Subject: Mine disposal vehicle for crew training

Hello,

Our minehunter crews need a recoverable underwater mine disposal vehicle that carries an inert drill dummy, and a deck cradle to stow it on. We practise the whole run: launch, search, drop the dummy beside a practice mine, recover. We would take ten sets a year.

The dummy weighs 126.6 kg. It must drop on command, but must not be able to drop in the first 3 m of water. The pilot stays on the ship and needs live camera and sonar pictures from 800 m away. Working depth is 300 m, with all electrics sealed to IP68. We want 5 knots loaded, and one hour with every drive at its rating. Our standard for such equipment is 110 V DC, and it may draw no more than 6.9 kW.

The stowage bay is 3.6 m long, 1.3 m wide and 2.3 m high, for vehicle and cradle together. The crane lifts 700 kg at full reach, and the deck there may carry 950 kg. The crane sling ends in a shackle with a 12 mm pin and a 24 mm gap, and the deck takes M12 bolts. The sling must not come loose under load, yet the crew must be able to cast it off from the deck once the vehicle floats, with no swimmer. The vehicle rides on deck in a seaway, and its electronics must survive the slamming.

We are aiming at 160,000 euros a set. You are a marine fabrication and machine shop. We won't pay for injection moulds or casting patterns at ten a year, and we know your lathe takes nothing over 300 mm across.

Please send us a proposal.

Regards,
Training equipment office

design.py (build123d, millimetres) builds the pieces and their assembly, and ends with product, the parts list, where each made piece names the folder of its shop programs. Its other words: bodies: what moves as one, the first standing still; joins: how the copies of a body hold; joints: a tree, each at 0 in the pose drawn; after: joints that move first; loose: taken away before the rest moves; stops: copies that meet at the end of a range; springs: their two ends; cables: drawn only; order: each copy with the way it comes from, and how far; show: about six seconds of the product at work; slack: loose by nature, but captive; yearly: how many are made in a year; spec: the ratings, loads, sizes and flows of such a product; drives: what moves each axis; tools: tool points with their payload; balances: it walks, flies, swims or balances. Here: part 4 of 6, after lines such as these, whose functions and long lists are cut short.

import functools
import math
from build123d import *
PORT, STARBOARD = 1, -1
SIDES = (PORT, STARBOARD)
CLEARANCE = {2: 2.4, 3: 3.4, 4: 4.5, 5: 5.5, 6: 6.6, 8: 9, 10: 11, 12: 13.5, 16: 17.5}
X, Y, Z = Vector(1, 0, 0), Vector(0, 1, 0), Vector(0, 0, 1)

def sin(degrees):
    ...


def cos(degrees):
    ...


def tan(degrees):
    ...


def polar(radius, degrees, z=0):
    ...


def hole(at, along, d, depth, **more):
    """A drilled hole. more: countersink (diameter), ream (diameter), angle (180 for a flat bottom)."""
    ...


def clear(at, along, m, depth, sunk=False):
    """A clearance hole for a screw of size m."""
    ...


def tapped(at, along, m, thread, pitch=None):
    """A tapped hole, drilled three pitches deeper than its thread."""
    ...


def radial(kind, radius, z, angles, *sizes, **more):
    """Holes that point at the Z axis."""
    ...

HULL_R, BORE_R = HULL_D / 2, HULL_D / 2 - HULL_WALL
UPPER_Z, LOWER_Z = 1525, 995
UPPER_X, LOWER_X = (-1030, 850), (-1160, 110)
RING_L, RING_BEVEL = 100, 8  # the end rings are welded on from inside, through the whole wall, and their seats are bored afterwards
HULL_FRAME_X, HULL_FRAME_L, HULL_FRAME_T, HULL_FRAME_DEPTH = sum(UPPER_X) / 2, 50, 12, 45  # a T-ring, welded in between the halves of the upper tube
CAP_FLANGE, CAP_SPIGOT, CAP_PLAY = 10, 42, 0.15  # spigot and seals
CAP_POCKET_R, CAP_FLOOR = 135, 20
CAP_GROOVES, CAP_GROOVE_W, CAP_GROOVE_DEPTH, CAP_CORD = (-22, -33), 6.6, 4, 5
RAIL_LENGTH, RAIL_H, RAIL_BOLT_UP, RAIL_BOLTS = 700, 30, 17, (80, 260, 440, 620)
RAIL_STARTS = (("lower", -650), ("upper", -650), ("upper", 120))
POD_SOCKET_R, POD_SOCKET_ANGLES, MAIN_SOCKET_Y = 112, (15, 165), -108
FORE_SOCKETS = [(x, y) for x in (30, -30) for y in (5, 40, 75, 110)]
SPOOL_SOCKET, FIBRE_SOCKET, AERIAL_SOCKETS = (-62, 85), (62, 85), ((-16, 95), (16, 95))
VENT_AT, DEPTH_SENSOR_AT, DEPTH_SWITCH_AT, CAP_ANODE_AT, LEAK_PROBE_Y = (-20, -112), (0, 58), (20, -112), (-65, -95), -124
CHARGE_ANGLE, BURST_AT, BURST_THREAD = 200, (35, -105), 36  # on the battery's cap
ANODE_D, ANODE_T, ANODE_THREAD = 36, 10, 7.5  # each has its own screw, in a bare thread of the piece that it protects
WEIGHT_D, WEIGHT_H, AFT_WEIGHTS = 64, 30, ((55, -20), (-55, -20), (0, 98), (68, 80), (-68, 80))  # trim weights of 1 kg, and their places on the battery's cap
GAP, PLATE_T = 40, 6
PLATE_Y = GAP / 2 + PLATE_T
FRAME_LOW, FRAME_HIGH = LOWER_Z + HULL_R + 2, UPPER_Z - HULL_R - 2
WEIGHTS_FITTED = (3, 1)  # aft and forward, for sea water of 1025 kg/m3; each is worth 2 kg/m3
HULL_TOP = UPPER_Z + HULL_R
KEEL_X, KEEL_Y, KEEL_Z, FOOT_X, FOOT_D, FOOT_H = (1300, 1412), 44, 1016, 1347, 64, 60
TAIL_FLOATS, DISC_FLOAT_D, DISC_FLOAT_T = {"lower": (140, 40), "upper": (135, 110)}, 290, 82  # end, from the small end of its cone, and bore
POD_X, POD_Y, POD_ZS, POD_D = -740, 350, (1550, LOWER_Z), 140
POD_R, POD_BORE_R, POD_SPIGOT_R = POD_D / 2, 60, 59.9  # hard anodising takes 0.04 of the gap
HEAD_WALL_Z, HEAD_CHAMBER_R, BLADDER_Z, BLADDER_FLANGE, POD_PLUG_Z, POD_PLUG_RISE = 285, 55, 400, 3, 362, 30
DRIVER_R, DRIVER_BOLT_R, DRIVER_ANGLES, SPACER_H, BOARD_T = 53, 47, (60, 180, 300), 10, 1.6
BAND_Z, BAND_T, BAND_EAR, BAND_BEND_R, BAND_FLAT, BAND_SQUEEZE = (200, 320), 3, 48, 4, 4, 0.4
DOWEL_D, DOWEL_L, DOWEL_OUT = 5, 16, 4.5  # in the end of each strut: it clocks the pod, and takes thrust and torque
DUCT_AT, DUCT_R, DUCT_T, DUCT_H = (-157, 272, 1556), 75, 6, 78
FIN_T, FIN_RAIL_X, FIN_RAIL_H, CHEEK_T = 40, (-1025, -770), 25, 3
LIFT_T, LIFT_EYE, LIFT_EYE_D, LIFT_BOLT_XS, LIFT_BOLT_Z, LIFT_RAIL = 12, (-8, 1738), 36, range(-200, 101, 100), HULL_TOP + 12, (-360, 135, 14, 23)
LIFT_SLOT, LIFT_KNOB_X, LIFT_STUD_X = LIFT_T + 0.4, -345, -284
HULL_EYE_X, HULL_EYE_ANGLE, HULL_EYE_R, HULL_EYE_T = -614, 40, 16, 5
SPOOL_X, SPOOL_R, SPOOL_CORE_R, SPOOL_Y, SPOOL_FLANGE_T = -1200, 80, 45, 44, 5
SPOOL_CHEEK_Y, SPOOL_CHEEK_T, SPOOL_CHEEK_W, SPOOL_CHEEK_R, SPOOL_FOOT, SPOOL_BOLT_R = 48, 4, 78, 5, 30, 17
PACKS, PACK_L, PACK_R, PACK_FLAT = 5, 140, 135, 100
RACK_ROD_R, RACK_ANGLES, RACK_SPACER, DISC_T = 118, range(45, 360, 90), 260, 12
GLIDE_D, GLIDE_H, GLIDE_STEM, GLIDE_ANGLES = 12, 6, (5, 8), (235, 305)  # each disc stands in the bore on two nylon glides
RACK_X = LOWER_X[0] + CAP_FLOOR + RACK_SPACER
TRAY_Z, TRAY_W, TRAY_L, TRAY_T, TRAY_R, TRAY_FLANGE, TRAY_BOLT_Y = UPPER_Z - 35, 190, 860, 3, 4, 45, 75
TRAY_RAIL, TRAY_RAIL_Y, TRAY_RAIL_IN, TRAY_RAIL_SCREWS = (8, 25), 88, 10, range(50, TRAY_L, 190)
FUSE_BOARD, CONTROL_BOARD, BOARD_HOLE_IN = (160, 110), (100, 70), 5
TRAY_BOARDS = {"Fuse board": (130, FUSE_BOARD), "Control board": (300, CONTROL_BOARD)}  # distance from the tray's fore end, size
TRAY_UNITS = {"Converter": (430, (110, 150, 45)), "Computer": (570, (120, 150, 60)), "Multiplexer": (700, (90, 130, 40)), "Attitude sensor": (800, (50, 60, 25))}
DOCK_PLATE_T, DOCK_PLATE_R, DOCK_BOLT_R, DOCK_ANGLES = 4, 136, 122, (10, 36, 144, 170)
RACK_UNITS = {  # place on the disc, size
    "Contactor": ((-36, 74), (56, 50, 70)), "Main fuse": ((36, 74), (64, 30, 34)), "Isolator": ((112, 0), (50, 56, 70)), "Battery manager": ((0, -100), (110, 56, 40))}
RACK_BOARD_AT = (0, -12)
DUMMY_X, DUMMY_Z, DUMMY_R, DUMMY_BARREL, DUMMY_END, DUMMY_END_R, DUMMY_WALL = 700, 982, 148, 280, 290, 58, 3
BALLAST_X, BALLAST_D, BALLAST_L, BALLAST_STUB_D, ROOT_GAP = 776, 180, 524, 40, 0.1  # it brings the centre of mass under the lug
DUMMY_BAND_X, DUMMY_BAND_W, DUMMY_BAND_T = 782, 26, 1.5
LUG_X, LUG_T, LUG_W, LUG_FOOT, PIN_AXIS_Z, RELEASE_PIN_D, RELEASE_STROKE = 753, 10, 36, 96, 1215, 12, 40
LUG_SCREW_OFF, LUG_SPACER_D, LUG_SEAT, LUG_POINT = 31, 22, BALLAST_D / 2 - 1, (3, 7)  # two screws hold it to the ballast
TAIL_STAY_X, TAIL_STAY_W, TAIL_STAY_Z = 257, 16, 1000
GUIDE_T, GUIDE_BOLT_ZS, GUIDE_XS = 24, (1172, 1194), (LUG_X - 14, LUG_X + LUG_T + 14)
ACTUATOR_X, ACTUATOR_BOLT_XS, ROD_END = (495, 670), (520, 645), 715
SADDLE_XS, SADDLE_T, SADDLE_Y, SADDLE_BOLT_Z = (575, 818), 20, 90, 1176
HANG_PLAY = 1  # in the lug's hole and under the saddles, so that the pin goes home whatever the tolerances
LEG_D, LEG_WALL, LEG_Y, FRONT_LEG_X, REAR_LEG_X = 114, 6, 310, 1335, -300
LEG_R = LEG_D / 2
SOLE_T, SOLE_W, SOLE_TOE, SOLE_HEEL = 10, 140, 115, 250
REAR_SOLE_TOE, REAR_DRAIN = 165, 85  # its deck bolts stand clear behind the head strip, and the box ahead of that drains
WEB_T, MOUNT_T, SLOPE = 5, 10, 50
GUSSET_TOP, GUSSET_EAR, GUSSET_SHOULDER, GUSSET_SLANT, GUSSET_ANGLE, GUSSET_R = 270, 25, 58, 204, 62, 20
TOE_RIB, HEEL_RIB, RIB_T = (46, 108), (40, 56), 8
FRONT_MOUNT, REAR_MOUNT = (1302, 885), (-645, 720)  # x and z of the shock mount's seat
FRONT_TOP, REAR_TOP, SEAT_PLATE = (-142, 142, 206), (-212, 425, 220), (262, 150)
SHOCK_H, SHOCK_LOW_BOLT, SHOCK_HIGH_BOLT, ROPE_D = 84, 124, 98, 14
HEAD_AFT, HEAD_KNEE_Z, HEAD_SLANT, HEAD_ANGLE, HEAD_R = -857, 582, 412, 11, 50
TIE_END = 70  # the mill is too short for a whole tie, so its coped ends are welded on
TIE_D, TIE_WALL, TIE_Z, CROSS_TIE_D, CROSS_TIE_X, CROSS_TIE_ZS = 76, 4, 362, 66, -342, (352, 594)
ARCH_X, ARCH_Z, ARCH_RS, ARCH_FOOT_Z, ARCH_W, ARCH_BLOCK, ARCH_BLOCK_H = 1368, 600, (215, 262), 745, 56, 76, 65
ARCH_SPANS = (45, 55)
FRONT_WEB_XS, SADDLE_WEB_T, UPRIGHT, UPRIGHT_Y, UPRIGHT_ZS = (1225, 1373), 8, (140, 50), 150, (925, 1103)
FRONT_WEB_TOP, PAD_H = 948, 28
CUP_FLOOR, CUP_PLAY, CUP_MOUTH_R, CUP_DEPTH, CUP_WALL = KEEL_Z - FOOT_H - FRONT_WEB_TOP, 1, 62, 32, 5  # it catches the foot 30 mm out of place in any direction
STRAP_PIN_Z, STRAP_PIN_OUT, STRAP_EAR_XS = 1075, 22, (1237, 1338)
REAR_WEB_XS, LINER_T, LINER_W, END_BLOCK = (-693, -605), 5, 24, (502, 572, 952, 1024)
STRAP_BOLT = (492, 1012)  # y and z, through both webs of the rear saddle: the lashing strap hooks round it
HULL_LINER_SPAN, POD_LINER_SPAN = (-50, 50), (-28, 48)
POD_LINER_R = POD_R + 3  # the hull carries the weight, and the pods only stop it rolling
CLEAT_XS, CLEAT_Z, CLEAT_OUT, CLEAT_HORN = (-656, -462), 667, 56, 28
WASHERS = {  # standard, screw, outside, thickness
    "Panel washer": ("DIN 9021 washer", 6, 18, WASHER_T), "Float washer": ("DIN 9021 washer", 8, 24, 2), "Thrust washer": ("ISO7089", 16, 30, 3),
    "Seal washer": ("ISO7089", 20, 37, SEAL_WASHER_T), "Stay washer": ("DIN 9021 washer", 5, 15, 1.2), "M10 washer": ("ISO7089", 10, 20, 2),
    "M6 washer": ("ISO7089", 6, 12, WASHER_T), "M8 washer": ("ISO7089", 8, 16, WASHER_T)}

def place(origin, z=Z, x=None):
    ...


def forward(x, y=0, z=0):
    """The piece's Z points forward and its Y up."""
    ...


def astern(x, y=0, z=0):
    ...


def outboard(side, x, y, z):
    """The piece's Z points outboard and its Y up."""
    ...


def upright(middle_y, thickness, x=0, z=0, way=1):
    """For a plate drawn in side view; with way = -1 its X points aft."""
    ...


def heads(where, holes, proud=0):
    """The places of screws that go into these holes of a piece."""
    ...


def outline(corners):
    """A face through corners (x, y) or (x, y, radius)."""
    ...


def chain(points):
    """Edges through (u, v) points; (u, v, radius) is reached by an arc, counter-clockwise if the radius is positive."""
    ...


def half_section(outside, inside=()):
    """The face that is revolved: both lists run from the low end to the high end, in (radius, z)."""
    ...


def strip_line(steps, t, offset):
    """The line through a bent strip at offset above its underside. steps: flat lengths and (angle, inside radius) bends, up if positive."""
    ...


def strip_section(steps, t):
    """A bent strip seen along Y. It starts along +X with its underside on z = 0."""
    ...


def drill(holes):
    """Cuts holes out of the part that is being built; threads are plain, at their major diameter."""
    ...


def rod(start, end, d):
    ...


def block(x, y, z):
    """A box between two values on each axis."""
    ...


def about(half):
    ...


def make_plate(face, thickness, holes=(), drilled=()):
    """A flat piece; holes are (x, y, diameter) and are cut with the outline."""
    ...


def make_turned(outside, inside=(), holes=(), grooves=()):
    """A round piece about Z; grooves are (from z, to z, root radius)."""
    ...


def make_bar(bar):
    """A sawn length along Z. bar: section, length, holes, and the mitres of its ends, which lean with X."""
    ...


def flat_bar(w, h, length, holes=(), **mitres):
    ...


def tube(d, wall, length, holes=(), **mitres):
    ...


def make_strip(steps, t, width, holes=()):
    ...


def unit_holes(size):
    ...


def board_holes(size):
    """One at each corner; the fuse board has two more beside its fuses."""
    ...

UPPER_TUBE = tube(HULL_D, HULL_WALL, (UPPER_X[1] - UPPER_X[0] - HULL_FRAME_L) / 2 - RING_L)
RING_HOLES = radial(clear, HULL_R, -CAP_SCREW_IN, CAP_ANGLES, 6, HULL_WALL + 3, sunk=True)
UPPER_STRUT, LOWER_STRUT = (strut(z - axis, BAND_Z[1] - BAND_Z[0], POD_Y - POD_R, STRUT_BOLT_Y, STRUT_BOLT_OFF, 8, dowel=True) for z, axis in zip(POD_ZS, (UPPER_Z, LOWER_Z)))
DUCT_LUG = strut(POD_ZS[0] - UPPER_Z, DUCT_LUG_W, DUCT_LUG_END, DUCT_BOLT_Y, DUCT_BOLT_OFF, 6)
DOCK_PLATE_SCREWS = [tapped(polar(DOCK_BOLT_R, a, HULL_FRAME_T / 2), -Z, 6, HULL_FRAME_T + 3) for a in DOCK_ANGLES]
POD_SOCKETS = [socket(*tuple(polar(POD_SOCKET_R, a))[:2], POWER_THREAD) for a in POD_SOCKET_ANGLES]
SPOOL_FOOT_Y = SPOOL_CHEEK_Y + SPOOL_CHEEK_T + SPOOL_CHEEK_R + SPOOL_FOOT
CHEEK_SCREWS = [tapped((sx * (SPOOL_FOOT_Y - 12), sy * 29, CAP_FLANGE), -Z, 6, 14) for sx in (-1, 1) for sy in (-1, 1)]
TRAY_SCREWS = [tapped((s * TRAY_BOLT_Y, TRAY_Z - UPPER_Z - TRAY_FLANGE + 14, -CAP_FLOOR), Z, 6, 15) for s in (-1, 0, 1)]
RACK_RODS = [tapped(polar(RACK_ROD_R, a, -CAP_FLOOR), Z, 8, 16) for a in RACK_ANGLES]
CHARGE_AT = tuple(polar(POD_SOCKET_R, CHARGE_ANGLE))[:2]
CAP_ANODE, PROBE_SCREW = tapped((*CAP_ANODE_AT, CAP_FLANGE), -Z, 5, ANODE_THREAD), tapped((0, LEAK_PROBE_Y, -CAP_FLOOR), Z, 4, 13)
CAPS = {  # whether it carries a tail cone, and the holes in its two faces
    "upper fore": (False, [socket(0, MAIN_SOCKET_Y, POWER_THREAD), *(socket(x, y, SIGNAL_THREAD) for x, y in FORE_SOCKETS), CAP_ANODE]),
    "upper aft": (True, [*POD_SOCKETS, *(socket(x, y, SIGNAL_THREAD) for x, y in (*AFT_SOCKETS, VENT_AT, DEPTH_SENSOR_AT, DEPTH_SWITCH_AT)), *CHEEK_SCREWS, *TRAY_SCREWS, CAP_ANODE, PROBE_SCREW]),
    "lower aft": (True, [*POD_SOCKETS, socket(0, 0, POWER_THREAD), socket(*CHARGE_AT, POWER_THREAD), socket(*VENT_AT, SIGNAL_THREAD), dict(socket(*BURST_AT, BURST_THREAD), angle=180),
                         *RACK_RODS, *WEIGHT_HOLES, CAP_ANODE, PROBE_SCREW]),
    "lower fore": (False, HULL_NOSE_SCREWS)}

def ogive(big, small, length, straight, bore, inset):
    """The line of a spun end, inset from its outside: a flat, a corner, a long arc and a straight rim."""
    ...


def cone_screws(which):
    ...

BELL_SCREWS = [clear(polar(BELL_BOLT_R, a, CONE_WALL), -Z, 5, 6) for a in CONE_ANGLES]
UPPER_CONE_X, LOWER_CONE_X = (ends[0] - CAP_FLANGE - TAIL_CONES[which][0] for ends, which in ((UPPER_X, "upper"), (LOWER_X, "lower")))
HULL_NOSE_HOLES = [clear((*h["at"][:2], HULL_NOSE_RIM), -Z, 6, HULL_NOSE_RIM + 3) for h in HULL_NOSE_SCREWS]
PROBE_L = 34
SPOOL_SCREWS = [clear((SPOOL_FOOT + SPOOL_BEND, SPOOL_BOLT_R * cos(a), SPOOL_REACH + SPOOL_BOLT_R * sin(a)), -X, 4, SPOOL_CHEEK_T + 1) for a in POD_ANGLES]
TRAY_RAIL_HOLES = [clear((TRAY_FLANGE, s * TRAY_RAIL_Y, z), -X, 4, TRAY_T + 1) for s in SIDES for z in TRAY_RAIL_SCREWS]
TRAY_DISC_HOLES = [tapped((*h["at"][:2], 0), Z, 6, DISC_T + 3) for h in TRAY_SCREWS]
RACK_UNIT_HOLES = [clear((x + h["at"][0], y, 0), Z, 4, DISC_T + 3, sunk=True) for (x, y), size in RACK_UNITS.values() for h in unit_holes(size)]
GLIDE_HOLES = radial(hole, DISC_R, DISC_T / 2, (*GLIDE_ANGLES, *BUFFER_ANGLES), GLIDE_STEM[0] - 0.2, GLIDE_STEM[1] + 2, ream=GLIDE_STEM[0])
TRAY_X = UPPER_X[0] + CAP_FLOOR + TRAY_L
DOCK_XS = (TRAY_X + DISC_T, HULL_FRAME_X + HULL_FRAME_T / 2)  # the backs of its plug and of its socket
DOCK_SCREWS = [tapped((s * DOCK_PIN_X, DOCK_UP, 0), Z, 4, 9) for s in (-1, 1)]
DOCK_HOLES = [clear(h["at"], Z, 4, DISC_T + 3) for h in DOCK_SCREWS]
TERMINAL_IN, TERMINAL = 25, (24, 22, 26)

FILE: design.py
def make_battery_pack():
    with BuildPart() as part:
        with BuildSketch():
            Circle(PACK_R)
            split(bisect_by=Plane.XZ.offset(-PACK_FLAT))
            with Locations(*(h["at"][:2] for h in RACK_RODS)):
                Circle(4.5, mode=Mode.SUBTRACT)
        extrude(amount=PACK_L)
        with Locations(*((0, PACK_FLAT + TERMINAL[1] / 2, z) for z in (TERMINAL_IN, PACK_L - TERMINAL_IN))):
            Box(*TERMINAL)
    return part.part


def make_board(size):
    with BuildSketch() as face:
        RectangleRounded(*size, 3)
    return make_plate(face.sketch, BOARD_T, [(x, y, 3.2) for x, y in board_holes(size)])


def make_fuse_board():
    return make_board(FUSE_BOARD)


def make_control_board():
    return make_board(CONTROL_BOARD)


# ================================================================ inert dummy and its release
LUG_SCREW_XS = [LUG_X + LUG_T / 2 + s * LUG_SCREW_OFF for s in (-1, 1)]
LUG_SPACER = tube(LUG_SPACER_D, 5.5, DUMMY_R - LUG_SEAT)
DUMMY_BARREL_BAR = tube(2 * DUMMY_R, DUMMY_WALL, DUMMY_BARREL, [hole((0, DUMMY_R, x - DUMMY_X + DUMMY_BARREL / 2), -Y, LUG_SPACER_D + 1, DUMMY_WALL + 9) for x in LUG_SCREW_XS])
DUMMY_HALF = DUMMY_BARREL / 2 + ROOT_GAP + DUMMY_END
BALLAST_ENDS = (BALLAST_X - BALLAST_L / 2, BALLAST_X + BALLAST_L / 2)
LUG_SPOTS = [hole((0, BALLAST_D / 2, x - BALLAST_ENDS[0]), -Y, LUG_SPACER_D + 1, BALLAST_D / 2 - LUG_SEAT, angle=180) for x in LUG_SCREW_XS]
LUG_THREADS = [tapped((0, LUG_SEAT, x - BALLAST_ENDS[0]), -Y, 10, 25) for x in LUG_SCREW_XS]
BALLAST = tube(BALLAST_D, 0, BALLAST_L, [*LUG_SPOTS, *LUG_THREADS])
AFT_STUB, FORE_STUB = (tube(BALLAST_STUB_D, 0, DUMMY_HALF - DUMMY_WALL - abs(x - DUMMY_X), [tapped((0, 0, 0), Z, 10, 20)]) for x in BALLAST_ENDS)
POUR_HOLES = [hole((s * 33, 0, 0), Z, 12, DUMMY_WALL + 5) for s in (-1, 1)]
LUG_PIN_UP = PIN_AXIS_Z - DUMMY_Z - DUMMY_R
LUG_TOP = LUG_PIN_UP + 18
LUG_OUTLINE = [(-LUG_FOOT / 2, 0), (LUG_FOOT / 2, 0), (LUG_FOOT / 2, LUG_T), (LUG_T / 2, LUG_T, 5.5), (LUG_T / 2, LUG_TOP - LUG_POINT[1]), (LUG_T / 2 - LUG_POINT[0], LUG_TOP),
               (LUG_POINT[0] - LUG_T / 2, LUG_TOP), (-LUG_T / 2, LUG_TOP - LUG_POINT[1]), (-LUG_T / 2, LUG_T, 5.5), (-LUG_FOOT / 2, LUG_T)]
LUG_HOLES = [*(clear((s * LUG_SCREW_OFF, LUG_T, LUG_W / 2), -Y, 10, LUG_T + 4, sunk=True) for s in (-1, 1)),
             hole((-LUG_T / 2, LUG_PIN_UP - HANG_PLAY / 2, LUG_W / 2), X, RELEASE_PIN_D + HANG_PLAY, LUG_T + 6, countersink=RELEASE_PIN_D + 4)]
GUIDE_FOOT = FRAME_LOW + 1
PIN_GUIDE = flat_bar(GUIDE_T, GAP, PIN_AXIS_Z + 18 - GUIDE_FOOT, [*(clear((0, GAP / 2, z - GUIDE_FOOT), -Y, 8, GAP + 4) for z in GUIDE_BOLT_ZS),
                                                                  hole((-GUIDE_T / 2, 0, PIN_AXIS_Z - GUIDE_FOOT), X, 11.8, GUIDE_T + 6, ream=RELEASE_PIN_D)])

RELEASE_PIN_L = GUIDE_XS[1] + GUIDE_T / 2 - 2 - ROD_END
RELEASE_PIN_R = (RELEASE_PIN_D - 0.1) / 2
RELEASE_PIN_OUT = [(5.5, 0), (RELEASE_PIN_R, 0.5), (RELEASE_PIN_R, RELEASE_PIN_L - 3), (4.5, RELEASE_PIN_L)]
RELEASE_PIN_HOLES = [tapped((0, 0, 0), Z, 6, 12)]
ACTUATOR_HOLES = [tapped((s * GAP / 2, 0, x - ACTUATOR_X[0]), -s * X, 6, 11) for x in ACTUATOR_BOLT_XS for s in SIDES]
SADDLE_HOLES = [clear((GAP / 2, SADDLE_BOLT_Z - DUMMY_Z, SADDLE_T / 2), -X, 8, GAP + 4)]


def dummy_line(inset):
    return ogive(DUMMY_R, DUMMY_END_R, DUMMY_END, 10, CLEARANCE[10], inset)


def make_dummy_end():
    return make_turned(dummy_line(0), dummy_line(DUMMY_WALL), POUR_HOLES)


def make_dummy_barrel():
    return make_bar(DUMMY_BARREL_BAR)


def make_dummy_ballast():
    return make_bar(BALLAST)


def make_aft_stub():
    return make_bar(AFT_STUB)


def make_fore_stub():
    return make_bar(FORE_STUB)


def make_dummy_filling():
    """It beds the ballast and bears the pressure of the sea, so the shell needs no seal."""
    with BuildPart() as part:
        revolve(half_section([*dummy_line(DUMMY_WALL)[1:-1], (DUMMY_R - DUMMY_WALL, DUMMY_HALF)]), Axis.Z)
        mirror(about=Plane.XY.offset(DUMMY_HALF))
        add(rod((0, 0, 0), (0, 0, 2 * DUMMY_HALF), BALLAST_STUB_D), mode=Mode.SUBTRACT)
        add(rod(*((0, 0, x - DUMMY_X + DUMMY_HALF) for x in BALLAST_ENDS), BALLAST_D), mode=Mode.SUBTRACT)
        add([rod(*((0, y, x - DUMMY_X + DUMMY_HALF) for y in (0, DUMMY_R)), LUG_SPACER_D) for x in LUG_SCREW_XS], mode=Mode.SUBTRACT)
    return part.part


def make_dummy_lug():
    """Its point finds the gap between the pin guides."""
    return make_plate(outline(LUG_OUTLINE), LUG_W, drilled=LUG_HOLES)


def make_lug_spacer():
    return make_bar(LUG_SPACER)


def make_dummy_band():
    """A T-bolt band clamp that runs over the foot of the lug."""
    def loop(grow):
        r, top = DUMMY_R + grow, Vector(LUG_W / 2 + grow / 4, DUMMY_R + LUG_T + grow)
        leave = polar(r, math.degrees(math.atan2(top.Y, top.X) - math.acos(r / top.length)))
        return Face(Wire(chain([(0, -r), (leave.X, leave.Y, r), (top.X, top.Y), (-top.X, top.Y), (-leave.X, leave.Y), (0, -r, r)])))

    lugs = [polar(DUMMY_R + 8, a) for a in (128, 144)]
    with BuildPart() as part:
        extrude(loop(DUMMY_BAND_T), DUMMY_BAND_W / 2, dir=Z, both=True)
        add([rod(p - Z * 22, p + Z * 22, 15) for p in lugs])
        add(rod(lugs[0], lugs[1] + (lugs[1] - lugs[0]) * 0.4, 8))
        extrude(loop(0), DUMMY_BAND_W, dir=Z, both=True, mode=Mode.SUBTRACT)
    return part.part


def make_pin_guide():
    return make_bar(PIN_GUIDE)


def make_release_pin():
    return make_turned(RELEASE_PIN_OUT, holes=RELEASE_PIN_HOLES)


ACTUATOR_L = ACTUATOR_X[1] - ACTUATOR_X[0]
PISTON_Z = 92


def make_release_actuator():
    with BuildPart() as part:
        add(block(about(GAP / 2), about(19), (0, ACTUATOR_L)))
        add(rod((0, 0, PISTON_Z - RELEASE_STROKE), (0, 0, PISTON_Z + 12), 20.1), mode=Mode.SUBTRACT)
        drill([hole((0, 0, ACTUATOR_L), -Z, 10.1, ACTUATOR_L - PISTON_Z), *ACTUATOR_HOLES])
    return part.part


def make_release_rod():
    end = ROD_END - ACTUATOR_X[0]
    return make_turned([(10, PISTON_Z), (10, PISTON_Z + 12), (5, PISTON_Z + 12), (5, end), (3, end), (3, end + 10)])


def make_dummy_saddle():
    top, tongue = FRAME_LOW - DUMMY_Z, SADDLE_BOLT_Z + 16 - DUMMY_Z
    with BuildSketch() as face:
        add(outline([(-SADDLE_Y, 100), (SADDLE_Y, 100), (SADDLE_Y, top - 28, 6), (PLATE_Y + 6, top, 6), (GAP / 2, top), (GAP / 2, tongue, 4), (-GAP / 2, tongue, 4), (-GAP / 2, top), (-PLATE_Y - 6, top, 6), (-SADDLE_Y, top - 28, 6)]))
        Circle(DUMMY_R + HANG_PLAY, mode=Mode.SUBTRACT)
    return make_plate(face.sketch, SADDLE_T, drilled=SADDLE_HOLES)


def make_tail_stay():
    """The dummy is pushed up along it, which brings the lug under the guides."""
    top, tongue, low = FRAME_LOW - DUMMY_Z, SADDLE_BOLT_Z + 16 - DUMMY_Z, TAIL_STAY_Z - DUMMY_Z
    face = symmetric([(TAIL_STAY_W / 2, low, 6), (TAIL_STAY_W / 2 + 4, top - 30, 10), (PLATE_Y + 6, top - 12, 4), (PLATE_Y + 6, top, 4), (GAP / 2, top), (GAP / 2, tongue, 4)])
    return make_plate(face, SADDLE_T, drilled=SADDLE_HOLES)


# ================================================================ cradle
def under_top_plate(mount, y):
    """The height of the underside of a leg's top plate."""
    return mount[1] - MOUNT_T / cos(SLOPE) + (y - LEG_Y) * tan(SLOPE)


def on_seat(mount, up_slope):
    """(y, z) on the upper face of a saddle's seat plate."""
    high = SHOCK_H + MOUNT_T
    return (LEG_Y - high * sin(SLOPE) + up_slope * cos(SLOPE), mount[1] + high * cos(SLOPE) + up_slope * sin(SLOPE))


def symmetric(half):
    return outline([*half, *((-c[0], *c[1:]) for c in half[::-1])])


FRONT_LEG, REAR_LEG = (tube(LEG_D, LEG_WALL, under_top_plate(mount, LEG_Y) - SOLE_T, end=SLOPE) for mount in (FRONT_MOUNT, REAR_MOUNT))
GUSSET_STEPS = [GUSSET_SHOULDER, (-GUSSET_ANGLE, GUSSET_R), GUSSET_SLANT, (GUSSET_ANGLE - 90, GUSSET_R), GUSSET_TOP - WEB_T - SOLE_T - GUSSET_R - GUSSET_SLANT * sin(GUSSET_ANGLE)]
GUSSET_LINE = [(x + GUSSET_EAR, z + GUSSET_TOP - WEB_T, *r) for x, z, *r in strip_line(GUSSET_STEPS, WEB_T, WEB_T)]
HEAD_STEPS = [HEAD_SLANT, (HEAD_ANGLE - 90, HEAD_R), HEAD_KNEE_Z - SOLE_T - HEAD_SLANT * sin(HEAD_ANGLE) - HEAD_R * cos(HEAD_ANGLE)]
TIE_SHORT = math.sqrt(LEG_R ** 2 - (TIE_D / 2) ** 2)
LONG_TIE = tube(TIE_D, TIE_WALL, FRONT_LEG_X - REAR_LEG_X - 2 * (TIE_SHORT + TIE_END))
TIE_END_BAR = tube(TIE_D, TIE_WALL, TIE_END)
CROSS_TIE = tube(CROSS_TIE_D, TIE_WALL, 2 * (LEG_Y - LEG_R - WEB_T))
ARCH_BLOCK_BAR = flat_bar(ARCH_BLOCK, ARCH_BLOCK, ARCH_BLOCK_H, [tapped((0, 0, 0), Z, 12, 24)])
INNER_FLANGE_STEPS, OUTER_FLANGE_STEPS = [(-2 * ARCH_SPANS[0], ARCH_RS[0] - WEB_T)], [(-2 * ARCH_SPANS[1], ARCH_RS[1])]
HULL_LINER_STEPS, POD_LINER_STEPS = [(HULL_LINER_SPAN[1] - HULL_LINER_SPAN[0], HULL_R)], [(POD_LINER_SPAN[1] - POD_LINER_SPAN[0], POD_LINER_R)]
BED = (80, 40)
CUP_R, CUP_H = FOOT_D / 2 + CUP_PLAY, CUP_FLOOR + CUP_DEPTH
CUP_OUT = [(CUP_R + 15, 0), (CUP_R + 15, CUP_FLOOR + 8), (CUP_MOUTH_R + CUP_WALL, CUP_H - 3), (CUP_MOUTH_R + CUP_WALL, CUP_H)]
CUP_IN = [(0, CUP_FLOOR), (CUP_R, CUP_FLOOR), (CUP_MOUTH_R, CUP_H)]
CUP_DRAINS = radial(hole, CUP_OUT[0][0], CUP_FLOOR + 3.2, (90, 270), 6, 18)
UPRIGHT_BAR = dict(section=dict(type="box", w=UPRIGHT[0], h=UPRIGHT[1], wall=4), length=UPRIGHT_ZS[1] - UPRIGHT_ZS[0], holes=[])
BED_BAR = dict(section=dict(type="box", w=BED[0], h=BED[1], wall=5), length=2 * UPRIGHT_Y, holes=[])
END_BOX = dict(section=dict(type="box", w=REAR_WEB_XS[1] - REAR_WEB_XS[0] - SADDLE_WEB_T, h=END_BLOCK[1] - END_BLOCK[0], wall=5), length=END_BLOCK[3] - END_BLOCK[2], holes=[])
STRAP_PIN = tube(16, 0, STRAP_EAR_XS[1] - STRAP_EAR_XS[0] + SADDLE_WEB_T + 16)
SHOCK_SCREWS = [tapped((s * SHOCK_LOW_BOLT, 0, MOUNT_T), -Z, 10, MOUNT_T + 4) for s in (-1, 1)]
SHOCK_BAR = 15


def make_front_leg():
    return make_bar(FRONT_LEG)


def make_rear_leg():
    return make_bar(REAR_LEG)


def make_sole(toe=SOLE_TOE, drains=()):
    face = outline([(x, y, 12) for x, y in ((-toe, -SOLE_W / 2), (SOLE_HEEL, -SOLE_W / 2), (SOLE_HEEL, SOLE_W / 2), (-toe, SOLE_W / 2))])
    return make_plate(face, SOLE_T, [*((x, 0, 20) for x in (0, 120, *drains)), *((x, s * 36, CLEARANCE[12]) for x in (26 - toe, SOLE_HEEL - 22) for s in (-1, 1))])


def make_rear_sole():
    return make_sole(REAR_SOLE_TOE, [-REAR_DRAIN])


def make_gusset_side():
    return make_plate(-Face(Wire(chain([(0, SOLE_T), (0, GUSSET_TOP), *GUSSET_LINE[1:], (0, SOLE_T)]))), WEB_T)


def make_gusset_back():
    with BuildPart() as part:
        extrude(strip_section(GUSSET_STEPS, WEB_T), LEG_R, dir=Y, both=True)
        drill([hole((-GUSSET_EAR, 0, 0), Z, LEG_D + 0.4, WEB_T + 1)])
    return part.part


def make_small_rib(size):
    return make_plate(outline([(0, 0), (size[0], 0), (size[0], 10), (10, size[1]), (0, size[1])]), RIB_T)


def make_toe_rib():
    return make_small_rib(TOE_RIB)


def make_heel_rib():
    return make_small_rib(HEEL_RIB)


def make_head_web(y):
    """One wall of the box that carries a rear leg's long top plate."""
    knee = [(HEAD_AFT + x * cos(HEAD_ANGLE) + z * sin(HEAD_ANGLE), HEAD_KNEE_Z - x * sin(HEAD_ANGLE) + z * cos(HEAD_ANGLE), *r) for x, z, *r in strip_line(HEAD_STEPS, WEB_T, 0)]
    top = under_top_plate(REAR_MOUNT, y)
    return make_plate(Face(Wire(chain([*knee, (REAR_LEG_X, SOLE_T), (REAR_LEG_X, top), (HEAD_AFT, top), knee[0]]))), WEB_T)


def make_outer_head_web():
    return make_head_web(LEG_Y + LEG_R)


def make_inner_head_web():
    return make_head_web(LEG_Y - LEG_R - WEB_T)


def make_cleat(low):
    """A stem along X with a horn above it, and another below if low is not 0."""
    t, root = RIB_T / 2, CLEAT_OUT - RIB_T
    return make_plate(outline([(0, -t), *([(root, -t, 3), (root, -low, 3)] if low else []), (CLEAT_OUT, -max(low, t), 3), (CLEAT_OUT, CLEAT_HORN, 3), (root, CLEAT_HORN, 3), (root, t, 3), (0, t)]), RIB_T)


def make_cross_cleat():
    return make_cleat(CLEAT_HORN)


def make_hook_cleat():
    return make_cleat(0)


def make_head_strip():
    return make_strip(HEAD_STEPS, WEB_T, LEG_D)


def make_top_plate(size):
    x0, x1, wide = size
    return make_plate(outline([(x0, -wide / 2, 15), (x1, -wide / 2, 15), (x1, wide / 2, 15), (x0, wide / 2, 15)]), MOUNT_T, drilled=SHOCK_SCREWS)


def make_front_top_plate():
    return make_top_plate(FRONT_TOP)


def make_rear_top_plate():
    return make_top_plate(REAR_TOP)


def make_long_tie():
    return make_bar(LONG_TIE)


def make_tie_end():
    """Coped to the leg."""
    with BuildPart() as part:
        add(make_bar(TIE_END_BAR))
        add(rod((0, -TIE_D, -TIE_SHORT), (0, TIE_D, -TIE_SHORT), LEG_D + 0.2), mode=Mode.SUBTRACT)
    return part.part


def make_cross_tie():
    return make_bar(CROSS_TIE)


def make_arch_block():
    return make_bar(ARCH_BLOCK_BAR)


def make_arch_web():
    with BuildSketch() as face:
        Circle(ARCH_RS[1])
        Circle(ARCH_RS[0], mode=Mode.SUBTRACT)
        split(bisect_by=Plane.XZ.offset(ARCH_Z - ARCH_FOOT_Z), keep=Keep.BOTTOM)
    return make_plate(face.sketch, MOUNT_T)


def make_inner_arch_flange():
    return make_strip(INNER_FLANGE_STEPS, WEB_T, ARCH_W)


def make_outer_arch_flange():
    return make_strip(OUTER_FLANGE_STEPS, WEB_T, ARCH_W)


def make_ring_bolt():
    with BuildPart() as part:
        revolve(half_section([(4, -92), (4, -12), (9, -8), (9, 0), (6, 0), (6, 20)]), Axis.Z)
        with Locations((0, 0, -108)):
            Torus(17, 6, rotation=(0, 90, 0))
    return part.part


def make_shock_mount():
    """A wire-rope isolator: eight loops between two bars."""
    with BuildPart() as part:
        add(block(about(SHOCK_LOW_BOLT + 12), about(15), (0, SHOCK_BAR)))
        add(block(about(SHOCK_HIGH_BOLT + 14), about(15), (SHOCK_H - SHOCK_BAR, SHOCK_H)))
        with Locations(*((s * (13 + 22 * k), 0, SHOCK_H / 2) for k in range(4) for s in (-1, 1))):
            Torus((SHOCK_H - SHOCK_BAR) / 2, ROPE_D / 2, rotation=(0, 90, 0))
        drill([*(clear((s * SHOCK_LOW_BOLT, 0, 0), Z, 10, SHOCK_BAR + 1) for s in (-1, 1)), *(hole((s * SHOCK_HIGH_BOLT, 0, SHOCK_H), -Z, 10, SHOCK_BAR + 1) for s in (-1, 1))])
    return part.part


def make_seat_plate():
    with BuildSketch() as face:
        RectangleRounded(*SEAT_PLATE, 15)
    return make_plate(face.sketch, MOUNT_T, [(s * SHOCK_HIGH_BOLT, 0, CLEARANCE[10]) for s in (-1, 1)])


def make_front_saddle_web():
    low, high = on_seat(FRONT_MOUNT, -58), on_seat(FRONT_MOUNT, SEAT_PLATE[1] / 2)
    return make_plate(symmetric([low, high, (high[0] - 30, high[1], 10), (UPRIGHT_Y - 10, FRONT_WEB_TOP, 150)]), SADDLE_WEB_T)


def make_saddle_upright():
    return make_bar(UPRIGHT_BAR)


def make_foot_bed():
    return make_bar(BED_BAR)


def make_foot_cup():
    """Leads the foot on to the bed, and then holds the vehicle fore and aft and sideways."""
    return make_turned(CUP_OUT, [(0, 0), *CUP_IN], CUP_DRAINS)


def make_guide_pad():
    """Plugs the top of an upright. Its face toward -Y, which is inboard, slopes at 45 degrees and leads the nose in."""
    half = UPRIGHT[1] / 2
    with BuildPart() as part:
        extrude(Plane.YZ * outline([(-half, 0), (half, 0), (half, PAD_H, 4), (PAD_H - half, PAD_H, 10)]), UPRIGHT[0] / 2, dir=X, both=True)
        with BuildSketch():
            RectangleRounded(UPRIGHT[0] - 8.4, UPRIGHT[1] - 8.4, 4)
        extrude(amount=-20)
    return part.part


def make_strap_ear():
    return make_plate(outline([(0, -26), (STRAP_PIN_OUT + 18, -14, 12), (STRAP_PIN_OUT + 18, 14, 12), (0, 26)]), SADDLE_WEB_T, [(STRAP_PIN_OUT, 0, 16.4)])


def make_strap_pin():
    return make_bar(STRAP_PIN)


def make_rear_saddle_web():
    """Cut out for the lower hull and both lower pods."""
    y0, y1, z0, z1 = END_BLOCK
    with BuildSketch() as face:
        add(symmetric([on_seat(REAR_MOUNT, -46), on_seat(REAR_MOUNT, SEAT_PLATE[1] / 2), (520, 884, 20), (y1, z0), (y1, z1), (y0, z1), (474, 1040, 18), (402, 945), (318, 936), (285, 920, 40), (134, 902)]))
        with Locations((0, LOWER_Z)):
            Circle(HULL_R + LINER_T, mode=Mode.SUBTRACT)
        with Locations(*((s * POD_Y, POD_ZS[1]) for s in SIDES)):
            Circle(POD_LINER_R + LINER_T, mode=Mode.SUBTRACT)
    return make_plate(face.sketch, SADDLE_WEB_T, [(s * STRAP_BOLT[0], STRAP_BOLT[1], CLEARANCE[10]) for s in SIDES])


def make_saddle_end_box():
    return make_bar(END_BOX)


def make_hull_liner():
    return make_strip(HULL_LINER_STEPS, LINER_T, LINER_W)


def make_pod_liner():
    return make_strip(POD_LINER_STEPS, LINER_T, LINER_W)


# ================================================================ where each copy goes, in the order of assembly
PLACES, BODIES, JOINS, ORDER, JOINTS, DRIVES = {}, {"vehicle": []}, [], [], [], []
HERE = Location()


def way_of(where, local=Z):
    return (where * Pos(local)).position - where.position


def join(kind, first, *others):
    JOINS.extend([first, other, kind] for other in others)


class Group:
    """A sub-assembly: it notes each copy's place and body, and the way by which it comes in."""

    def __init__(self, name, body="vehicle"):
        self.name, self.body, self.steps = name, body, []

    def note(self, name, where, body=None):
        PLACES.setdefault(name, []).append(where)
        BODIES.setdefault(body or self.body, []).append(f"{name}-{len(PLACES[name])}")
        return BODIES[body or self.body][-1]

    def step(self, copies, way, travel, **more):
        self.steps.append({"put": copies, "from": [round(v, 5) for v in way], "travel": travel, **more})
        return copies

    def fit(self, name, places, way=None, travel=100, body=None, **more):
        """Without a way, each copy comes along its own Z, as a screw does. Copies that come the same way share a step."""
        copies, batches = [], {}
        for where in [places] if isinstance(places, Location) else places:
            copies.append(self.note(name, where, body))
            batches.setdefault(tuple(round(v, 5) for v in (way_of(where) if way is None else way)), []).append(copies[-1])
        for direction, batch in batches.items():
            self.step(batch, direction, travel, **more)
        return copies[0] if isinstance(places, Location) else copies

    def fit_unit(self, fixed, moving, where, way, body, travel=100):
        """The two parts of a bought unit."""
        return self.step([self.note(fixed, where), self.note(moving, where, body)], way, travel)

    def insert(self, copy, where, holes):
        for h, seat in zip(holes, heads(where, holes)):
            join("press", copy, self.fit(f"M{h['insert']} insert", seat, travel=30))
        return copy

    def screw(self, name, places, washer=None, travel=100, body=None):
        """A screw or a nut, on a washer where it bears on plastic."""
        if washer:
            self.fit(washer, places, travel=min(travel, 60), body=body)
        self.fit(name, [where * Pos(0, 0, WASHERS[washer][3] if washer else 0) for where in places], travel=travel, body=body)

    def bolt(self, bolt, nut, places, grip, washer=None):
        self.screw(bolt, places, washer, grip + 60)
        self.screw(nut, [where * place((0, 0, -grip), -Z) for where in places], washer, 40)

    def take(self, group, way, travel, **more):
        ORDER.append({"group": group.name, "steps": group.steps})
        self.step(["@" + group.name], way, travel, **more)


def driven(name, by, at, axis, rated, peak, speed, body=None, kind="hinge", **more):
    JOINTS.append({"name": name, "type": kind, "on": "vehicle", "moves": body or name, "at": list(at), "axis": list(axis), **more})
    DRIVES.append({"joint": name, "by": by, "rated": rated, "peak": peak, "speed": speed})


def across(spots, y):
    """Screws that bear at y and point at the centre plane."""
    return [outboard(math.copysign(1, y), x, abs(y), z) for x, z in spots]


def on_arc(centre, along, radius, start, below):
    """For a rolled strip that begins at the angle start from the lowest or highest point of its circle."""
    return place(centre, Z, along) * Rot(0, -start if below else start, 0) * Pos(0, 0, -radius if below else radius)


def on_mount(mount, side):
    return Location((mount[0], side * LEG_Y, mount[1])) * Rot(side * SLOPE, 0, 0)


def build_leg(cradle, side, front):
    """All welds are MAG fillets."""
    x, y, heel = FRONT_LEG_X if front else REAR_LEG_X, side * LEG_Y, -1 if front else 1
    sole = cradle.fit("Sole" if front else "Rear sole", place((x, y, 0), Z, heel * X))
    leg = cradle.fit("Front leg" if front else "Rear leg", place((x, y, SOLE_T), Z, side * Y))
    back = cradle.fit("Gusset back", place((x + heel * GUSSET_EAR, y, GUSSET_TOP - WEB_T), Z, heel * X), heel * X)
    walls = [cradle.fit("Gusset side", upright(y + s * (LEG_R + WEB_T / 2), WEB_T, x, way=heel), s * Y) for s in SIDES]
    join("weld", sole, leg, *walls, cradle.fit("Heel rib", upright(y, RIB_T, x + heel * GUSSET_LINE[-1][0], SOLE_T, heel), heel * X))
    join("weld", back, leg, *walls)
    if front:
        join("weld", leg, cradle.fit("Toe rib", upright(y, RIB_T, x + LEG_R, SOLE_T), X))
        return leg, []
    strip = cradle.fit("Head strip", Location((HEAD_AFT, y, HEAD_KNEE_Z)) * Rot(0, HEAD_ANGLE, 0), -X, 600)
    webs = [cradle.fit(name, upright(y + s * side * (LEG_R + WEB_T / 2), WEB_T), s * side * Y) for name, s in (("Outer head web", 1), ("Inner head web", -1))]
    for web in webs:
        join("weld", web, leg, strip)
    for name, at in zip(("Cross cleat", "Hook cleat"), CLEAT_XS):
        join("weld", webs[0], cradle.fit(name, place((at - side * RIB_T / 2, y + side * (LEG_R + WEB_T), CLEAT_Z), side * X, side * Y), side * Y))
    return leg, webs


def build_front_saddle():
    saddle, middle = Group("front saddle"), (FRONT_WEB_XS[0] + SADDLE_WEB_T + FRONT_WEB_XS[1]) / 2
    webs = [saddle.fit("Front saddle web", forward(x), Z, 200) for x in FRONT_WEB_XS]
    bed = saddle.fit("Foot bed", place((FRONT_WEB_XS[1] - BED[0] / 2, -UPRIGHT_Y, FRONT_WEB_TOP - BED[1] / 2), Y, X), Z)
    join("weld", bed, webs[1])
    join("weld", saddle.fit("Foot cup", Location((FOOT_X, 0, FRONT_WEB_TOP))), bed, webs[1])
    posts = []
    for s in SIDES:
        posts.append(saddle.fit("Saddle upright", Location((middle, s * (UPRIGHT_Y + UPRIGHT[1] / 2), UPRIGHT_ZS[0]))))
        join("weld", posts[-1], *webs, bed)
        join("weld", saddle.fit("Seat plate", on_mount(FRONT_MOUNT, s) * Pos(0, 0, SHOCK_H), -way_of(on_mount(FRONT_MOUNT, s))), *webs)
        face = UPRIGHT_Y + UPRIGHT[1]
        ears = saddle.fit("Strap ear", [place((x + (1 - s) * SADDLE_WEB_T / 2, s * face, STRAP_PIN_Z), s * X, s * Y) for x in STRAP_EAR_XS], s * Y)
        join("weld", posts[-1], *ears)
        join("weld", saddle.fit("Strap pin", forward(STRAP_EAR_XS[0] - 8, s * (face + STRAP_PIN_OUT), STRAP_PIN_Z), travel=160), *ears)
    for s, post in zip(SIDES, posts):
        join("glue", post, saddle.fit("Guide pad", place((middle, s * (UPRIGHT_Y + UPRIGHT[1] / 2), UPRIGHT_ZS[1]), Z, s * X)))
    return saddle


def build_rear_saddle():
    saddle = Group("rear saddle")
    webs = [saddle.fit("Rear saddle web", forward(x), Z, 300) for x in REAR_WEB_XS]
    for s in SIDES:
        join("weld", saddle.fit("Seat plate", on_mount(REAR_MOUNT, s) * Pos(0, 0, SHOCK_H), -way_of(on_mount(REAR_MOUNT, s))), *webs)
        join("weld", saddle.fit("Saddle end box", Location((REAR_MOUNT[0], s * sum(END_BLOCK[:2]) / 2, END_BLOCK[2]))), *webs)
    for x, web in zip(REAR_WEB_XS, webs):
        x += SADDLE_WEB_T / 2
        join("glue", web, saddle.fit("Hull liner", on_arc((x, 0, LOWER_Z), Y, HULL_R + LINER_T, HULL_LINER_SPAN[0], True), Z, 200),
             *saddle.fit("Pod liner", [on_arc((x, s * POD_Y, POD_ZS[1]), s * Y, POD_LINER_R + LINER_T, POD_LINER_SPAN[0], True) for s in SIDES], Z))
    fore = REAR_WEB_XS[1] + SADDLE_WEB_T
    saddle.bolt("Strap bolt", "Strap nut", [forward(fore, s * STRAP_BOLT[0], STRAP_BOLT[1]) for s in SIDES], fore - REAR_WEB_XS[0])
    return saddle


def build_cradle():
    cradle, blocks, inner_webs, plates = Group("cradle"), [], [], []
    for s in SIDES:
        (front, _), (rear, webs) = build_leg(cradle, s, True), build_leg(cradle, s, False)
        ends = cradle.fit("Tie end", [astern(FRONT_LEG_X - TIE_SHORT, s * LEG_Y, TIE_Z), forward(REAR_LEG_X + TIE_SHORT, s * LEG_Y, TIE_Z)])
        tie = cradle.fit("Long tie", forward(REAR_LEG_X + TIE_SHORT + TIE_END, s * LEG_Y, TIE_Z), Z)
        for end, leg in zip(ends, (front, rear)):
            join("weld", end, leg, tie)
        blocks.append(cradle.fit("Arch block", Location((ARCH_X, s * (LEG_Y - LEG_R - ARCH_BLOCK / 2), ARCH_FOOT_Z - ARCH_BLOCK_H)), X))
        join("weld", blocks[-1], front)
        inner_webs.append(webs[1])
        plates += [("Front top plate", on_mount(FRONT_MOUNT, s), [front]), ("Rear top plate", on_mount(REAR_MOUNT, s), [rear, *webs])]
    for z in CROSS_TIE_ZS:
        join("weld", cradle.fit("Cross tie", outboard(PORT, CROSS_TIE_X, -CROSS_TIE["length"] / 2, z), Z, 400), *inner_webs)
    join("weld", cradle.fit("Arch web", forward(ARCH_X - MOUNT_T / 2, 0, ARCH_Z)), *blocks,
         cradle.fit("Inner arch flange", on_arc((ARCH_X, 0, ARCH_Z), Y, ARCH_RS[0] - WEB_T, -ARCH_SPANS[0], False), X),
         cradle.fit("Outer arch flange", on_arc((ARCH_X, 0, ARCH_Z), Y, ARCH_RS[1], -ARCH_SPANS[1], False), X))
    for name, mount, under in plates:
        join("weld", cradle.fit(name, mount * Pos(0, 0, -MOUNT_T)), *under)
    cradle.fit("Ring bolt", [Location((ARCH_X, s * (LEG_Y - LEG_R - ARCH_BLOCK / 2), ARCH_FOOT_Z - ARCH_BLOCK_H)) for s in SIDES], -Z)
    for _, mount, _ in plates:
        cradle.fit("Shock mount", mount)
        cradle.fit("Shock screw", [mount * Pos(s * SHOCK_LOW_BOLT, 0, SHOCK_BAR) for s in (-1, 1)])
    cradle.take(build_front_saddle(), Z, 200)
    cradle.take(build_rear_saddle(), Z, 200)
    cradle.fit("Seat screw", [mount * Pos(s * SHOCK_HIGH_BOLT, 0, SHOCK_H + MOUNT_T) for _, mount, _ in plates for s in (-1, 1)], travel=40)
    return cradle


CAP_AT = {"upper fore": forward(UPPER_X[1], 0, UPPER_Z), "upper aft": astern(UPPER_X[0], 0, UPPER_Z), "lower fore": forward(LOWER_X[1], 0, LOWER_Z), "lower aft": astern(LOWER_X[0], 0, LOWER_Z)}
BAND_X = POD_X + sum(BAND_Z) / 2


def on_cap(which, x, y, turn=0):
    return CAP_AT[which] * Location((x, y, CAP_FLANGE), turn)


def build_cap(which):
    cap = Group(which + " cap")
    cap.fit(which.capitalize() + " cap", CAP_AT[which])
    for z in CAP_GROOVES:
        cap.fit("Cap O-ring", CAP_AT[which] * Pos(0, 0, z), -way_of(CAP_AT[which]), 40)
    if CAPS[which][0]:
        cap.fit("Power elbow", [on_cap(which, *h["at"][:2], a) for h, a in zip(POD_SOCKETS, POD_SOCKET_ANGLES)])
        cap.fit("Relief valve", on_cap(which, *VENT_AT))
        probe = CAP_AT[which] * place((0, LEAK_PROBE_Y, -CAP_FLOOR), -Z, -X)
        cap.fit("Leak probe", probe)
        cap.fit("Probe screw", probe * Pos(0, 0, PROBE_L))
    if CAP_ANODE in CAPS[which][1]:
        fit_anodes(cap, [on_cap(which, *CAP_ANODE_AT)])
    return cap


def fit_anodes(group, places, screw="Anode screw"):
    group.fit("Anode", places, travel=40)
    group.fit(screw, [where * Pos(0, 0, ANODE_T) for where in places], travel=40)


def fit_weights(group, places):
    group.fit("Trim weight", places, travel=40)
    group.fit("Weight bolt", [where * Pos(0, 0, WEIGHT_H) for where in places], travel=60)


def fit_disc(group, name, where):
    disc = Group(f"{name.lower()} {len(PLACES.get(name, ())) + 1}")
    seats = heads(where, GLIDE_HOLES)
    join("press", disc.fit(name, where), *disc.fit("Glide", seats[:len(GLIDE_ANGLES)], travel=20), *disc.fit("Rack buffer", seats[len(GLIDE_ANGLES):], travel=20))
    group.take(disc, way_of(where), 100)


def mount_board(group, name, where, holes):
    group.fit("Board spacer", [where * Pos(x, y, 0) for x, y in holes], travel=30)
    board = group.fit(name, where * Pos(0, 0, SPACER_H), travel=200)
    group.fit("Board screw", [where * Pos(x, y, SPACER_H + BOARD_T) for x, y in holes], travel=30)
    return board


def on_tray(along):
    return Location((TRAY_X - along, 0, TRAY_Z))


def build_electronics():
    """It draws out astern on its cap, once the tail cone is off. No lead trails behind it: all that go forward end in the dock's plug."""
    chassis, tray = build_cap("upper aft"), place((TRAY_X, 0, TRAY_Z - TRAY_FLANGE), -X, Z)
    chassis.fit("Signal connector", on_cap("upper aft", *SPOOL_SOCKET))
    chassis.fit("Fibre connector", on_cap("upper aft", *FIBRE_SOCKET))
    chassis.fit("Aerial connector", [on_cap("upper aft", x, y) for x, y in AERIAL_SOCKETS])
    chassis.fit("Depth switch", on_cap("upper aft", *DEPTH_SWITCH_AT))
    chassis.fit("Depth sensor", on_cap("upper aft", *DEPTH_SENSOR_AT))
    shelf = Group("tray")
    shelf.fit("Tray", tray)
    shelf.fit("Tray rail", [astern(TRAY_X - TRAY_RAIL_IN, s * TRAY_RAIL_Y, TRAY_Z - TRAY_T - TRAY_RAIL[1] / 2) for s in SIDES], -Z)
    shelf.fit("Unit screw", heads(tray, TRAY_RAIL_HOLES), travel=40)
    chassis.take(shelf, X, 100)
    chassis.fit("Tray screw", heads(CAP_AT["upper aft"], TRAY_SCREWS, TRAY_T), travel=40)
    disc = forward(TRAY_X, 0, UPPER_Z)
    fit_disc(chassis, "Tray disc", disc)
    chassis.fit("Tray screw", heads(disc, TRAY_DISC_HOLES, TRAY_T), travel=40)
    chassis.fit("Dock plug", forward(DOCK_XS[0], 0, UPPER_Z))
    chassis.fit("Dock screw", heads(disc, DOCK_HOLES), travel=30)
    for name, (along, size) in TRAY_UNITS.items():
        chassis.fit(name, on_tray(along))
        chassis.fit("Unit screw", heads(on_tray(along), unit_holes(size), TRAY_T), travel=40)
    for name, (along, size) in TRAY_BOARDS.items():
        mount_board(chassis, name, on_tray(along), board_holes(size))
        chassis.fit("Board nut", [on_tray(along) * place((x, y, -TRAY_T), -Z) for x, y in board_holes(size)], travel=20)
    return chassis

def build_spool():
    """To change the drum, the tail cone and the four screws of the cheeks come off; the cheeks then pull out of the drum sideways, with their motor and joint."""
    spool = Group("spool")
    axis = {s: place((SPOOL_X, 0, UPPER_Z), s * Y, X) for s in SIDES}
    cheeks = {s: place((UPPER_X[0] - CAP_FLANGE, s * SPOOL_FOOT_Y, UPPER_Z), -X, -s * Y) for s in SIDES}
    drum = spool.fit("Spool drum", axis[PORT], body="spool")
    join("glue", drum, spool.fit("Fibre plug", axis[PORT], -Y, 60, "spool"))
    sleeve, fibre = spool.note("Spool sleeve", axis[PORT], "spool"), spool.note("Fibre winding", axis[PORT], "spool")
    spool.steps += [{"put": [copy], "in_place": "wound"} for copy in (sleeve, fibre)]
    join("linked", sleeve, drum, fibre)
    for s, name in zip(SIDES, ("Spool motor", "Rotary joint")):
        end = Group(name.lower())
        end.fit("Spool cheek", cheeks[s])
        unit = end.fit_unit(name, name + " shaft", axis[s], s * Y, "spool")
        end.fit("Spool screw", heads(cheeks[s], SPOOL_SCREWS), travel=30)
        spool.take(end, s * Y, 60)
        if s == PORT:
            driven("spool", unit, axis[s].position, Y, 0.45, 0.7, 3600)
    return spool


def fit_struts(hull, shell, name, bar, z):
    for s in SIDES:
        arm = hull.fit(name, place((BAND_X, s * bar["root"], z), s * Y, Z))
        join("weld", shell, arm)
        join("press", arm, hull.fit("Pod dowel", outboard(s, BAND_X, POD_Y - POD_R + DOWEL_OUT - DOWEL_L, z), travel=30))


def build_upper_hull():
    """Frame, rings, rails, struts and lugs are TIG welded to the two tubes; the weldment is gauged for roundness, bored at both ends, hard anodised and painted."""
    hull, ends, middle = Group("upper hull"), [CAP_AT["upper aft"], CAP_AT["upper fore"]], forward(HULL_FRAME_X, 0, UPPER_Z)
    web = hull.fit("Hull frame", middle)
    aft, fore = hull.fit("Upper tube", [end * Pos(0, 0, -RING_L - UPPER_TUBE["length"]) for end in ends])
    for shell, ring in zip((aft, fore), hull.fit("Hull ring", ends)):
        join("weld", shell, web, ring)
    rails = hull.fit("Rail", [place((x, 0, UPPER_Z - HULL_R - RAIL_H / 2), X, -Y) for _, x in RAIL_STARTS[1:]], -Z)
    lift_rails = [hull.fit(name + " lift rail", forward(LIFT_RAIL[0], s * (LIFT_SLOT + LIFT_RAIL[2]) / 2, HULL_TOP + LIFT_RAIL[3] / 2), Z) for s, name in zip(SIDES, ("Port", "Starboard"))]
    join("weld", fore, *rails, *lift_rails)
    join("weld", aft, rails[0], *lift_rails, *hull.fit("Duct lug", [place((DUCT_AT[0], s * DUCT_LUG["root"], POD_ZS[0]), s * Y, Z) for s in SIDES]),
         hull.fit("Fin rail", forward(FIN_RAIL_X[0], 0, HULL_TOP + FIN_RAIL_H / 2), Z))
    for eye in (Location((HULL_EYE_X, 0, UPPER_Z), (s * HULL_EYE_ANGLE - 90, 0, 0)) * Pos(0, HULL_R, -HULL_EYE_T / 2) for s in SIDES):
        join("weld", aft, hull.fit("Hull eye", eye, way_of(eye, Y), 30))
    fit_struts(hull, aft, "Upper strut", UPPER_STRUT, POD_ZS[0])
    dock, socket_at = Group("dock"), astern(DOCK_XS[1], 0, UPPER_Z)
    dock.fit("Dock plate", forward(DOCK_XS[1], 0, UPPER_Z))
    dock.fit("Dock socket", socket_at)
    dock.fit("Unit screw", heads(socket_at, DOCK_SCREWS, DOCK_PLATE_T), travel=30)
    hull.take(dock, X, UPPER_X[1] - HULL_FRAME_X + 60)
    hull.fit("Tray screw", heads(middle, DOCK_PLATE_SCREWS, DOCK_PLATE_T), travel=UPPER_X[1] - HULL_FRAME_X + 20)
    cap, chassis = build_cap("upper fore"), build_electronics()
    cap.fit("Power elbow", on_cap("upper fore", 0, MAIN_SOCKET_Y, -90))
    cap.fit("Signal connector", [on_cap("upper fore", x, y) for x, y in FORE_SOCKETS])
    hull.take(cap, X, 80)
    chassis.take(build_spool(), -X, 100)
    chassis.fit("Cheek screw", heads(CAP_AT["upper aft"], CHEEK_SCREWS, SPOOL_CHEEK_T), travel=250)
    hull.take(chassis, -X, TRAY_L + 120)
    hull.fit("Cap screw", [at for end in ends for at in heads(end, RING_HOLES)], travel=30)
    return hull


RACK_DISC_AT = astern(RACK_X + DISC_T, 0, LOWER_Z)
PACK_XS = [RACK_X + DISC_T + k * PACK_L for k in range(PACKS)]


def build_lower_hull():
    hull = Group("lower hull")
    shell, ends = hull.fit("Lower tube", forward(LOWER_X[0] + RING_L, 0, LOWER_Z)), [CAP_AT["lower fore"], CAP_AT["lower aft"]]
    join("weld", shell, *hull.fit("Hull ring", ends))
    join("weld", shell, hull.fit("Rail", forward(RAIL_STARTS[0][1], 0, LOWER_Z + HULL_R + RAIL_H / 2), Z))
    fit_struts(hull, shell, "Lower strut", LOWER_STRUT, POD_ZS[1])
    rack, panel = build_cap("lower aft"), Group("switch panel")
    rack.fit("Power connector", on_cap("lower aft", 0, 0))
    rack.fit("Charge socket", on_cap("lower aft", *CHARGE_AT, CHARGE_ANGLE))
    rack.fit("Burst disc", on_cap("lower aft", *BURST_AT))
    fit_weights(rack, [on_cap("lower aft", x, y) for x, y in AFT_WEIGHTS[:WEIGHTS_FITTED[0]]])
    rods = [tuple(polar(RACK_ROD_R, a))[:2] for a in RACK_ANGLES]
    rack.fit("Rack rod", [astern(LOWER_X[0] + CAP_FLOOR - 14, y, LOWER_Z + z) for y, z in rods], X)
    rack.fit("Rack spacer", [forward(LOWER_X[0] + CAP_FLOOR, y, LOWER_Z + z) for y, z in rods], travel=1050)
    fit_disc(panel, "Rack disc", RACK_DISC_AT)
    for name, (spot, size) in RACK_UNITS.items():
        panel.fit(name, RACK_DISC_AT * Pos(*spot, DISC_T))
    panel.fit("Rack unit screw", heads(RACK_DISC_AT, RACK_UNIT_HOLES), travel=40)
    mount_board(panel, "Fuse board", RACK_DISC_AT * Pos(*RACK_BOARD_AT, DISC_T), board_holes(FUSE_BOARD))
    rack.take(panel, X, 850)
    for x in PACK_XS:
        rack.fit("Battery pack", forward(x, 0, LOWER_Z), travel=750)
    end = PACK_XS[-1] + PACK_L
    fit_disc(rack, "Rack disc", forward(end, 0, LOWER_Z))
    rack.fit("Rack nut", [forward(end + DISC_T, y, LOWER_Z + z) for y, z in rods], travel=40)
    hull.take(rack, -X, 1080)
    hull.take(build_cap("lower fore"), X, 80)
    hull.fit("Cap screw", [at for end in ends for at in heads(end, RING_HOLES)], travel=30)
    nose = CAP_AT["lower fore"] * Pos(0, 0, CAP_FLANGE)
    hull.fit("Hull nose", nose)
    hull.screw("Hull nose screw", heads(nose, HULL_NOSE_HOLES), "M6 washer")
    return hull


def fit_tails(vehicle):
    """The cones go on last, when every plug is locked; their slots pass over the leads, and they come off again under the fin with nothing unplugged."""
    upper, lower = Group("upper tail"), Group("lower tail")
    at = {"upper": forward(UPPER_CONE_X, 0, UPPER_Z), "lower": forward(LOWER_CONE_X, 0, LOWER_Z)}
    join("glue", upper.fit("Upper tail cone", at["upper"]), upper.fit("Upper tail float", at["upper"], travel=400))
    upper.fit("Bell mouth", astern(UPPER_CONE_X, 0, UPPER_Z))
    upper.fit("Bell screw", heads(at["upper"], BELL_SCREWS), travel=400)
    skin, core = lower.fit("Lower tail cone", at["lower"]), lower.fit("Tail float", at["lower"], travel=300)
    join("glue", core, skin, lower.fit("Disc float", at["lower"] * Pos(0, 0, TAIL_FLOATS["lower"][0]), travel=200))
    for which, tail in (("upper", upper), ("lower", lower)):
        vehicle.take(tail, -X, 280)
        vehicle.fit("Cone screw", heads(at[which], cone_screws(which)), travel=30)


def pod_at(side, z):
    """Its connector points inboard and up."""
    return forward(POD_X, side * POD_Y, z) * Rot(0, 0, 90 + side * (90 - POD_PLUG_RISE))
